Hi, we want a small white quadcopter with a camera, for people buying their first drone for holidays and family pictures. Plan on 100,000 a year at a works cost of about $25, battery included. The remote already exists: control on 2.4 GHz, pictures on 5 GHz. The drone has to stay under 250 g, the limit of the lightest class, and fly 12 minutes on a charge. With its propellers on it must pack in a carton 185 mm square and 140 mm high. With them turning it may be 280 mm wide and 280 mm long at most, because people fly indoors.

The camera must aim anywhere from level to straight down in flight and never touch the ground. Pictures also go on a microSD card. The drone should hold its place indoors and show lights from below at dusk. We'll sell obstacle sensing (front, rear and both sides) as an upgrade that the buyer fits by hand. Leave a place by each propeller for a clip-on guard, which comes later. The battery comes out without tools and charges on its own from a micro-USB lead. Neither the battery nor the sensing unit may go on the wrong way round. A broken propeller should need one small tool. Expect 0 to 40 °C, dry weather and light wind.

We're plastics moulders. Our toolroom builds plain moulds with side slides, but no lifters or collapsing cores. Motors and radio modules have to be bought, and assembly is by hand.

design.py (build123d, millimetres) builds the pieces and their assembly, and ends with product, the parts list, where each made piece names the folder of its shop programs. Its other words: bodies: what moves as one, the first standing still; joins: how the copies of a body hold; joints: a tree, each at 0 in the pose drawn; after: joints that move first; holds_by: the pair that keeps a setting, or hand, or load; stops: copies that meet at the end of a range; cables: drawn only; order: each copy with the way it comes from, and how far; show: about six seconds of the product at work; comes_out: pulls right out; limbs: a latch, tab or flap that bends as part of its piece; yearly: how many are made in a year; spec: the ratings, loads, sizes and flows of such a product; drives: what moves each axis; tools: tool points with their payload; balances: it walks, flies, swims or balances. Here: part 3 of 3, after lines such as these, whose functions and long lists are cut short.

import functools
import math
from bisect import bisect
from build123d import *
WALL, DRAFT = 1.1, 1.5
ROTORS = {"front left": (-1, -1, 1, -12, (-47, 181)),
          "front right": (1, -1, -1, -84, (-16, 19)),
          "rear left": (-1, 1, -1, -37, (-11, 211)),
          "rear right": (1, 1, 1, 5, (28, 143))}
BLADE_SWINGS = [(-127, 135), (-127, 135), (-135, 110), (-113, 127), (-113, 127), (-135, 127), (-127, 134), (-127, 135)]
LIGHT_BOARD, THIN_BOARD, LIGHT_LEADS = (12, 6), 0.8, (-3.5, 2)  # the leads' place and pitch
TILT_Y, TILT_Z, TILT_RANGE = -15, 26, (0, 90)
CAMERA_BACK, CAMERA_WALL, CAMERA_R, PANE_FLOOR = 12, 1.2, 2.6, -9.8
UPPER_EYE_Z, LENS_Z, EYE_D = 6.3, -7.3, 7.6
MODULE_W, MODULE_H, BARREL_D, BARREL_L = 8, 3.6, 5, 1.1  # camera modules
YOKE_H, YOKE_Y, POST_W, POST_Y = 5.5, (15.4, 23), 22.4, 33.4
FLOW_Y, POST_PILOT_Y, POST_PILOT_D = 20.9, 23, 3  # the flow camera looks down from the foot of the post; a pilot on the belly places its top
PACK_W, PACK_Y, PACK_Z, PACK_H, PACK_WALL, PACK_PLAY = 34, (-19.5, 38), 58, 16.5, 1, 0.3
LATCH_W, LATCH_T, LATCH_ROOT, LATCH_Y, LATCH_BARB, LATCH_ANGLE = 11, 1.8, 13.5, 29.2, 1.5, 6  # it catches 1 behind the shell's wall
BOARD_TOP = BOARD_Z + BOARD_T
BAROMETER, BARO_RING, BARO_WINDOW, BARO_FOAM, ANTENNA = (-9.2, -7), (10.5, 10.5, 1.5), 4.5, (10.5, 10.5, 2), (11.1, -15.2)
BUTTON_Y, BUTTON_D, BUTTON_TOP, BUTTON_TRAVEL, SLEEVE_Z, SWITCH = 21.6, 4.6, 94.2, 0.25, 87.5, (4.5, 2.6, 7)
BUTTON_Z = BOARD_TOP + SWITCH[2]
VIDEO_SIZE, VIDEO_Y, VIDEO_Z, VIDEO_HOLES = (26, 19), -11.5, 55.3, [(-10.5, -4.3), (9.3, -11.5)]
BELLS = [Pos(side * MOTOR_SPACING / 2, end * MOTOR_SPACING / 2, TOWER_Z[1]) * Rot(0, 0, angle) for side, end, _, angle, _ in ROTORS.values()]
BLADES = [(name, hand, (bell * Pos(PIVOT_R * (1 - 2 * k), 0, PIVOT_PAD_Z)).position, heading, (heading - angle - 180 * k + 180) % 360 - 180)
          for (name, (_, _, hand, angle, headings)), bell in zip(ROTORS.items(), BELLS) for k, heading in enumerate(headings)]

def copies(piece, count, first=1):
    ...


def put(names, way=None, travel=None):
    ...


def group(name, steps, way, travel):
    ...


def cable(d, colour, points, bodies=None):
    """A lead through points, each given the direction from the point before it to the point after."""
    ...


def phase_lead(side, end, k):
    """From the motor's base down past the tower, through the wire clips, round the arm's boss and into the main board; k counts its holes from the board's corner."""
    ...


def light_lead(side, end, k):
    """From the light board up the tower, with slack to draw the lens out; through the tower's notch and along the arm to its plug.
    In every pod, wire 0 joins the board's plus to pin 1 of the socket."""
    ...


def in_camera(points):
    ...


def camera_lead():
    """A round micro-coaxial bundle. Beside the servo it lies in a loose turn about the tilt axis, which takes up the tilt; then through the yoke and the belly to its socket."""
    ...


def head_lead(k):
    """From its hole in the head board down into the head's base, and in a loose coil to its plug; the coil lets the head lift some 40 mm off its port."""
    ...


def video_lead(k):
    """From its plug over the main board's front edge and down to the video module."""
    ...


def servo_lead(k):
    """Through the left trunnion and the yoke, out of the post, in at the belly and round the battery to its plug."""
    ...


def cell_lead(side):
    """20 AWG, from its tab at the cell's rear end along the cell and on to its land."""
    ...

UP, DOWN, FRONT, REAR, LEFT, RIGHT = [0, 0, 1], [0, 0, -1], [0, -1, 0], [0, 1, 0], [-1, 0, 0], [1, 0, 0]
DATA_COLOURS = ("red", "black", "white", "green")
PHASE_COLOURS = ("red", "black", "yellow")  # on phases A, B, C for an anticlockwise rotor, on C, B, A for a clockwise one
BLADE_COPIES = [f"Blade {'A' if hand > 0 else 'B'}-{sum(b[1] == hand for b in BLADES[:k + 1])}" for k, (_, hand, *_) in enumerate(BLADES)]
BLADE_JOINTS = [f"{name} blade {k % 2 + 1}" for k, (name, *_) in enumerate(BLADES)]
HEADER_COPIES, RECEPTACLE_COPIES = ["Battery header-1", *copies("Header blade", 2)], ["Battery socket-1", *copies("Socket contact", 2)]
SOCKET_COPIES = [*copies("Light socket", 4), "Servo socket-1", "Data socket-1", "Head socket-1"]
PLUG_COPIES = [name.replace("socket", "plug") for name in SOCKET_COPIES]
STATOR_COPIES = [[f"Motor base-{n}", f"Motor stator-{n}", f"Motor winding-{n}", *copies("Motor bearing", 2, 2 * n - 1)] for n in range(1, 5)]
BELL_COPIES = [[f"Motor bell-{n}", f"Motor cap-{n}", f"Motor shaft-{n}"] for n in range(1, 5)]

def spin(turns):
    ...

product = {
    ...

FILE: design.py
    "joins": [
        # On the pivot screws, which pass only nylon, the glue is a medium thread locker that a key undoes
        *([f"Pivot screw-{k + 1}", f"Motor cap-{k // 2 + 1}", "glue"] for k in range(8)),
        *([f"Pod lens-{n}", "Lower shell-1", "snap"] for n in range(1, 5)), *([f"Light board-{n}", f"Pod lens-{n}", "glue"] for n in range(1, 5)),
        *([name, "Head housing-1", "glue"] for name in ("Head window-1", "Head stub-1", *copies("Head pane", 3))), ["Head base-1", "Upper shell-1", "snap"],
        *([name, "Camera front-1", "glue"] for name in ("Upper pane-1", "Lower pane-1", "Front camera-1")), ["Flow camera-1", "Yoke bottom-1", "glue"],
        *([name, "Main board-1", "solder"] for name in (*SOCKET_COPIES, *HEADER_COPIES[1:], "Switch base-1")),
        ["Barometer ring-1", "Main board-1", "glue"], ["Barometer foam-1", "Barometer ring-1", "glue"],  # the two faces of the ring's tape
        *([plug, socket, "press"] for plug, socket in zip(PLUG_COPIES, SOCKET_COPIES)),  # a friction lock, which two fingers pull
        ["Battery lid-1", "Battery tub-1", "weld"], ["Battery latch-1", "Battery lid-1", "weld"],  # ultrasonic; the energy directors have melted away
        ["Cell-1", "Battery tub-1", "glue"], ["Cell pad-1", "Cell-1", "glue"],  # double-sided tape, and the foam's own adhesive
        *([name, "Battery board-1", "solder"] for name in RECEPTACLE_COPIES[1:]),
        ["Power button-1", "Switch plunger-1", "press"],
        ["Tilt pin-1", "Servo output-1", "press"], ["Yoke top-1", "Tilt pin-1", "clamp"],
    ],
    "joints": [
        *({"name": name, "type": "hinge", "on": "frame", "moves": f"{name} rotor", "at": list(bell.position), "axis": UP} for name, bell in zip(ROTORS, BELLS)),
        *({"name": joint, "type": "hinge", "on": f"{name} rotor", "moves": joint, "at": list(pivot), "axis": UP, "range": [end - folded for end in swing], "holds_by": "load"}
          for joint, (name, _, pivot, _, folded), swing in zip(BLADE_JOINTS, BLADES, BLADE_SWINGS)),
        {"name": "camera tilt", "type": "hinge", "on": "frame", "moves": "camera", "at": [0, TILT_Y, TILT_Z], "axis": RIGHT, "range": list(TILT_RANGE)},
        {"name": "battery", "type": "slide", "on": "frame", "moves": "battery", "at": [0, 0, PACK_Z + PACK_H / 2], "axis": REAR, "range": [0, 60], "comes_out": True, "after": {"latch": LATCH_ANGLE}, "holds_by": ["Battery latch-1", "Lower shell-1"]},
        {"name": "button", "type": "slide", "on": "frame", "moves": "button", "at": [0, BUTTON_Y, BUTTON_Z], "axis": DOWN, "range": [0, BUTTON_TRAVEL], "holds_by": ["Switch plunger-1", "Switch base-1"]},
    ],
    "limbs": [{"name": "latch", "of": "Battery latch-1", "box": [[-LATCH_W / 2 - 0.6, LATCH_ROOT + 1, PACK_H - LATCH_T - 0.3], [LATCH_W / 2 + 0.6, PACK_Y[1] + 1, PACK_H + 2]],
               "at": [0, LATCH_ROOT + 1, PACK_Z + PACK_H - LATCH_T / 2], "axis": LEFT, "range": [0, LATCH_ANGLE]}],  # it bends all along
    "stops": [{"joint": "battery", "at": 0, "between": ["Battery tub-1", "Battery bay-1"]},
              {"joint": "button", "at": 0, "between": ["Switch plunger-1", "Switch base-1"]}, {"joint": "button", "at": BUTTON_TRAVEL, "between": ["Switch plunger-1", "Switch base-1"]}],
    # 4000 rpm/V is 2.4 mN m an ampere. Hover takes 4.6 mN m at 7600 rpm; full power gives 9 mN m at 10500 rpm, and 360 g of thrust in all.
    "drives": [*({"joint": name, "by": [f"Motor stator-{k + 1}", f"Motor bell-{k + 1}"], "rated": 0.006, "peak": 0.009, "speed": 63000} for k, name in enumerate(ROTORS)),
               {"joint": "camera tilt", "by": ["Servo output-1", "Servo case-1"], "rated": 0.008, "peak": 0.02, "speed": 60}],
    "tools": [{"on": "Front camera-1", "at": [0, TILT_Y + PANE_FLOOR, TILT_Z + LENS_Z], "payload_kg": 0}],
    "balances": True,
    # Rails:  VBAT, the cell's 3.7 V, 6.5 A at hover and 17 A at full power, through the battery board's protection (30 A at the least, hot) and the blade header: the four bridges.
    #         +5V, 0.55 A, stepped up behind the main board's power latch from a cell as low as 2.5 V. One 0.75 A fuse feeds the video module and the head (0.27 A), another the servo and the lights (0.22 A).
    #         +3V0, 60 mA, from +5V ahead of the fuses or, if that is shorted, from the cell: flight controller, motor controllers, sensors and radio.
    # Motors: each its own controller, three level shifters and six MOSFETs on the main board, 4 A at full power, its throttle from a timer channel; three phase leads soldered into the board. No brakes or encoders.
    #         All four run one program: complementary PWM at 24 kHz, with 3 microseconds of dead time. The order of the leads sets the hand.
    # Servo:  a timer of its own in the flight controller, on the servo lead.  Lights: one low-side switch, on the four light leads.
    # Head:   its own controller, on the head lead and USART1.  Front and flow cameras: their lead and flex to the video module, on the video lead and USART2.
    # Stop:   the firmware cuts the motors. At a long press of the button it drops the latch: +5V and +3V0 fall, and the gate resistors hold every shifter and bridge off.
    "cables": [
        *(cable(0.9, colour, phase_lead(side, end, k)) for side, end, hand, *_ in ROTORS.values() for k, colour in enumerate(PHASE_COLOURS[::-hand * end])),
        *(cable(0.6, colour, light_lead(side, end, k)) for side, end, *_ in ROTORS.values() for k, colour in enumerate(("red", "black"))),
        *(cable(0.6, colour, head_lead(k)) for k, colour in enumerate(DATA_COLOURS)),
        *(cable(0.6, colour, video_lead(k)) for k, colour in enumerate(DATA_COLOURS)),
        *(cable(0.6, colour, servo_lead(k), ["camera"] * 2 + ["frame"] * 21) for k, colour in enumerate(("red", "black", "orange"))),
        camera_lead(),
        cable(0.3, "#b06a1c", [*in_camera([(0, FLOW_Y - 2, WALL - YOKE_H + MODULE_H), (0, 19.4, 8)]), (0, 3.8, 45), (0, 3.6, 52), (2, 2.5, 56), (4, VIDEO_Y + VIDEO_SIZE[1] / 2 - 0.2, VIDEO_Z + 1.4)]),  # a flat flex, 6 wide, which never moves
        cable(0.6, "grey", [(*ANTENNA, BOARD_TOP), (*ANTENNA, 82), (ANTENNA[0] + 1, ANTENNA[1] + 3, 85), (15, -7, 86), (18, 7, 87)]),  # 2.4 GHz antenna, a quarter wave
        cable(0.6, "black", [(9.8, -7, VIDEO_Z + THIN_BOARD), (10, -4, 57), (10, 2, 56.8), (10, 12, 56.8)]),  # 5 GHz antenna
        *(cable(1.8, colour, cell_lead(side), ["battery"] * 5) for side, colour in ((-1, "red"), (1, "black"))),
    ],
    "order": [
        put("Lower shell-1"),
        *(put(STATOR_COPIES[k] + BELL_COPIES[k], UP, 20) for k in range(4)),
        put(copies("Motor screw", 12), DOWN, 35),
        *(step for n in range(1, 5) for step in group(f"light {n}", [put(f"Pod lens-{n}"), put(f"Light board-{n}", UP, 10)], DOWN, 15)),
        put(copies("Guard socket", 4), UP, 10),
        {"group": "camera", "steps": [put("Camera front-1"), put(["Upper pane-1", "Lower pane-1"], FRONT, 10), put("Front camera-1", REAR, 15),
                                      *group("servo", [put(["Servo case-1", "Servo output-1"]), put("Tilt pin-1", RIGHT, 10)], REAR, 15),
                                      put("Camera back-1", REAR, 20), put(copies("Camera screw", 2), REAR, 20)]},
        *group("gimbal", [put("Yoke bottom-1"), put("Flow camera-1", UP, 10), put("@camera", UP, 30), put("Yoke top-1", UP, 30), put(copies("Yoke screw", 2), UP, 15), put("Yoke screw-3", DOWN, 15)], DOWN, 12),
        put(copies("Post screw", 2), DOWN, 40),
        put("Video module-1", UP, 35),
        put(copies("Video screw", 2), UP, 30),
        put("Battery bay-1", UP, 25),
        *group("main board", [put("Main board-1"), put(HEADER_COPIES, DOWN, 10), put([*SOCKET_COPIES, "Barometer ring-1"], UP, 10), put("Barometer foam-1", UP, 10),
                              put(["Switch base-1", "Switch plunger-1"], UP, 10), put("Power button-1", UP, 10)], UP, 20),
        put(copies("Board screw", 4), UP, 20),  # then the phase leads are soldered from above, by their colours
        put(PLUG_COPIES[:-1], UP, 10),
        put("Upper shell-1", UP, 30),
        put(copies("Shell screw", 12), DOWN, 30),
        put(copies("Skid", 2), DOWN, 15),
        put(copies("Skid screw", 4), DOWN, 20),
        put("Head plug-1", UP, 10),  # on its lead, with the head held over the port
        *group("head", [put("Head housing-1"), *group("head board", [put("Head board-1"), put("Head baffle-1", UP, 12)], FRONT, 30), put("Head window-1", FRONT, 10), put("Head stub-1", UP, 10),
                        put("Head pane-1", RIGHT, 8), put("Head pane-2", LEFT, 8), put("Head pane-3", REAR, 8), put("Head base-1", DOWN, 10), put(copies("Head screw", 2), DOWN, 20)], UP, 15),
        *(put(blade, UP, 15) for blade in BLADE_COPIES),
        put(copies("Pivot screw", 8), UP, 12),
        *group("battery", [put("Battery tub-1"), put("Cell-1", UP, 20), put("Cell pad-1", UP, 10),
                           *group("battery board", [put("Battery board-1"), put(RECEPTACLE_COPIES, UP, 8)], UP, 10), *group("lid", [put("Battery lid-1"), put("Battery latch-1", UP, 8)], UP, 10)], REAR, 65),
    ],
    "show": [{"move": {"button": BUTTON_TRAVEL}, "seconds": 0.2},
             {"move": {"button": 0}, "light": True, "seconds": 0.2},
             {"move": {**spin(0.5), **{joint: -folded for joint, (*_, folded) in zip(BLADE_JOINTS, BLADES)}}, "seconds": 1.2},
             {"move": {**spin(4.5), "camera tilt": TILT_RANGE[1]}, "seconds": 2.2, "steady": True},
             {"move": {**spin(8.5), "camera tilt": 0}, "seconds": 2.2, "steady": True}],
    "spec": {"grams": 170, "volts": 3.7, "watts": 24, "run_hours": 0.2},
}
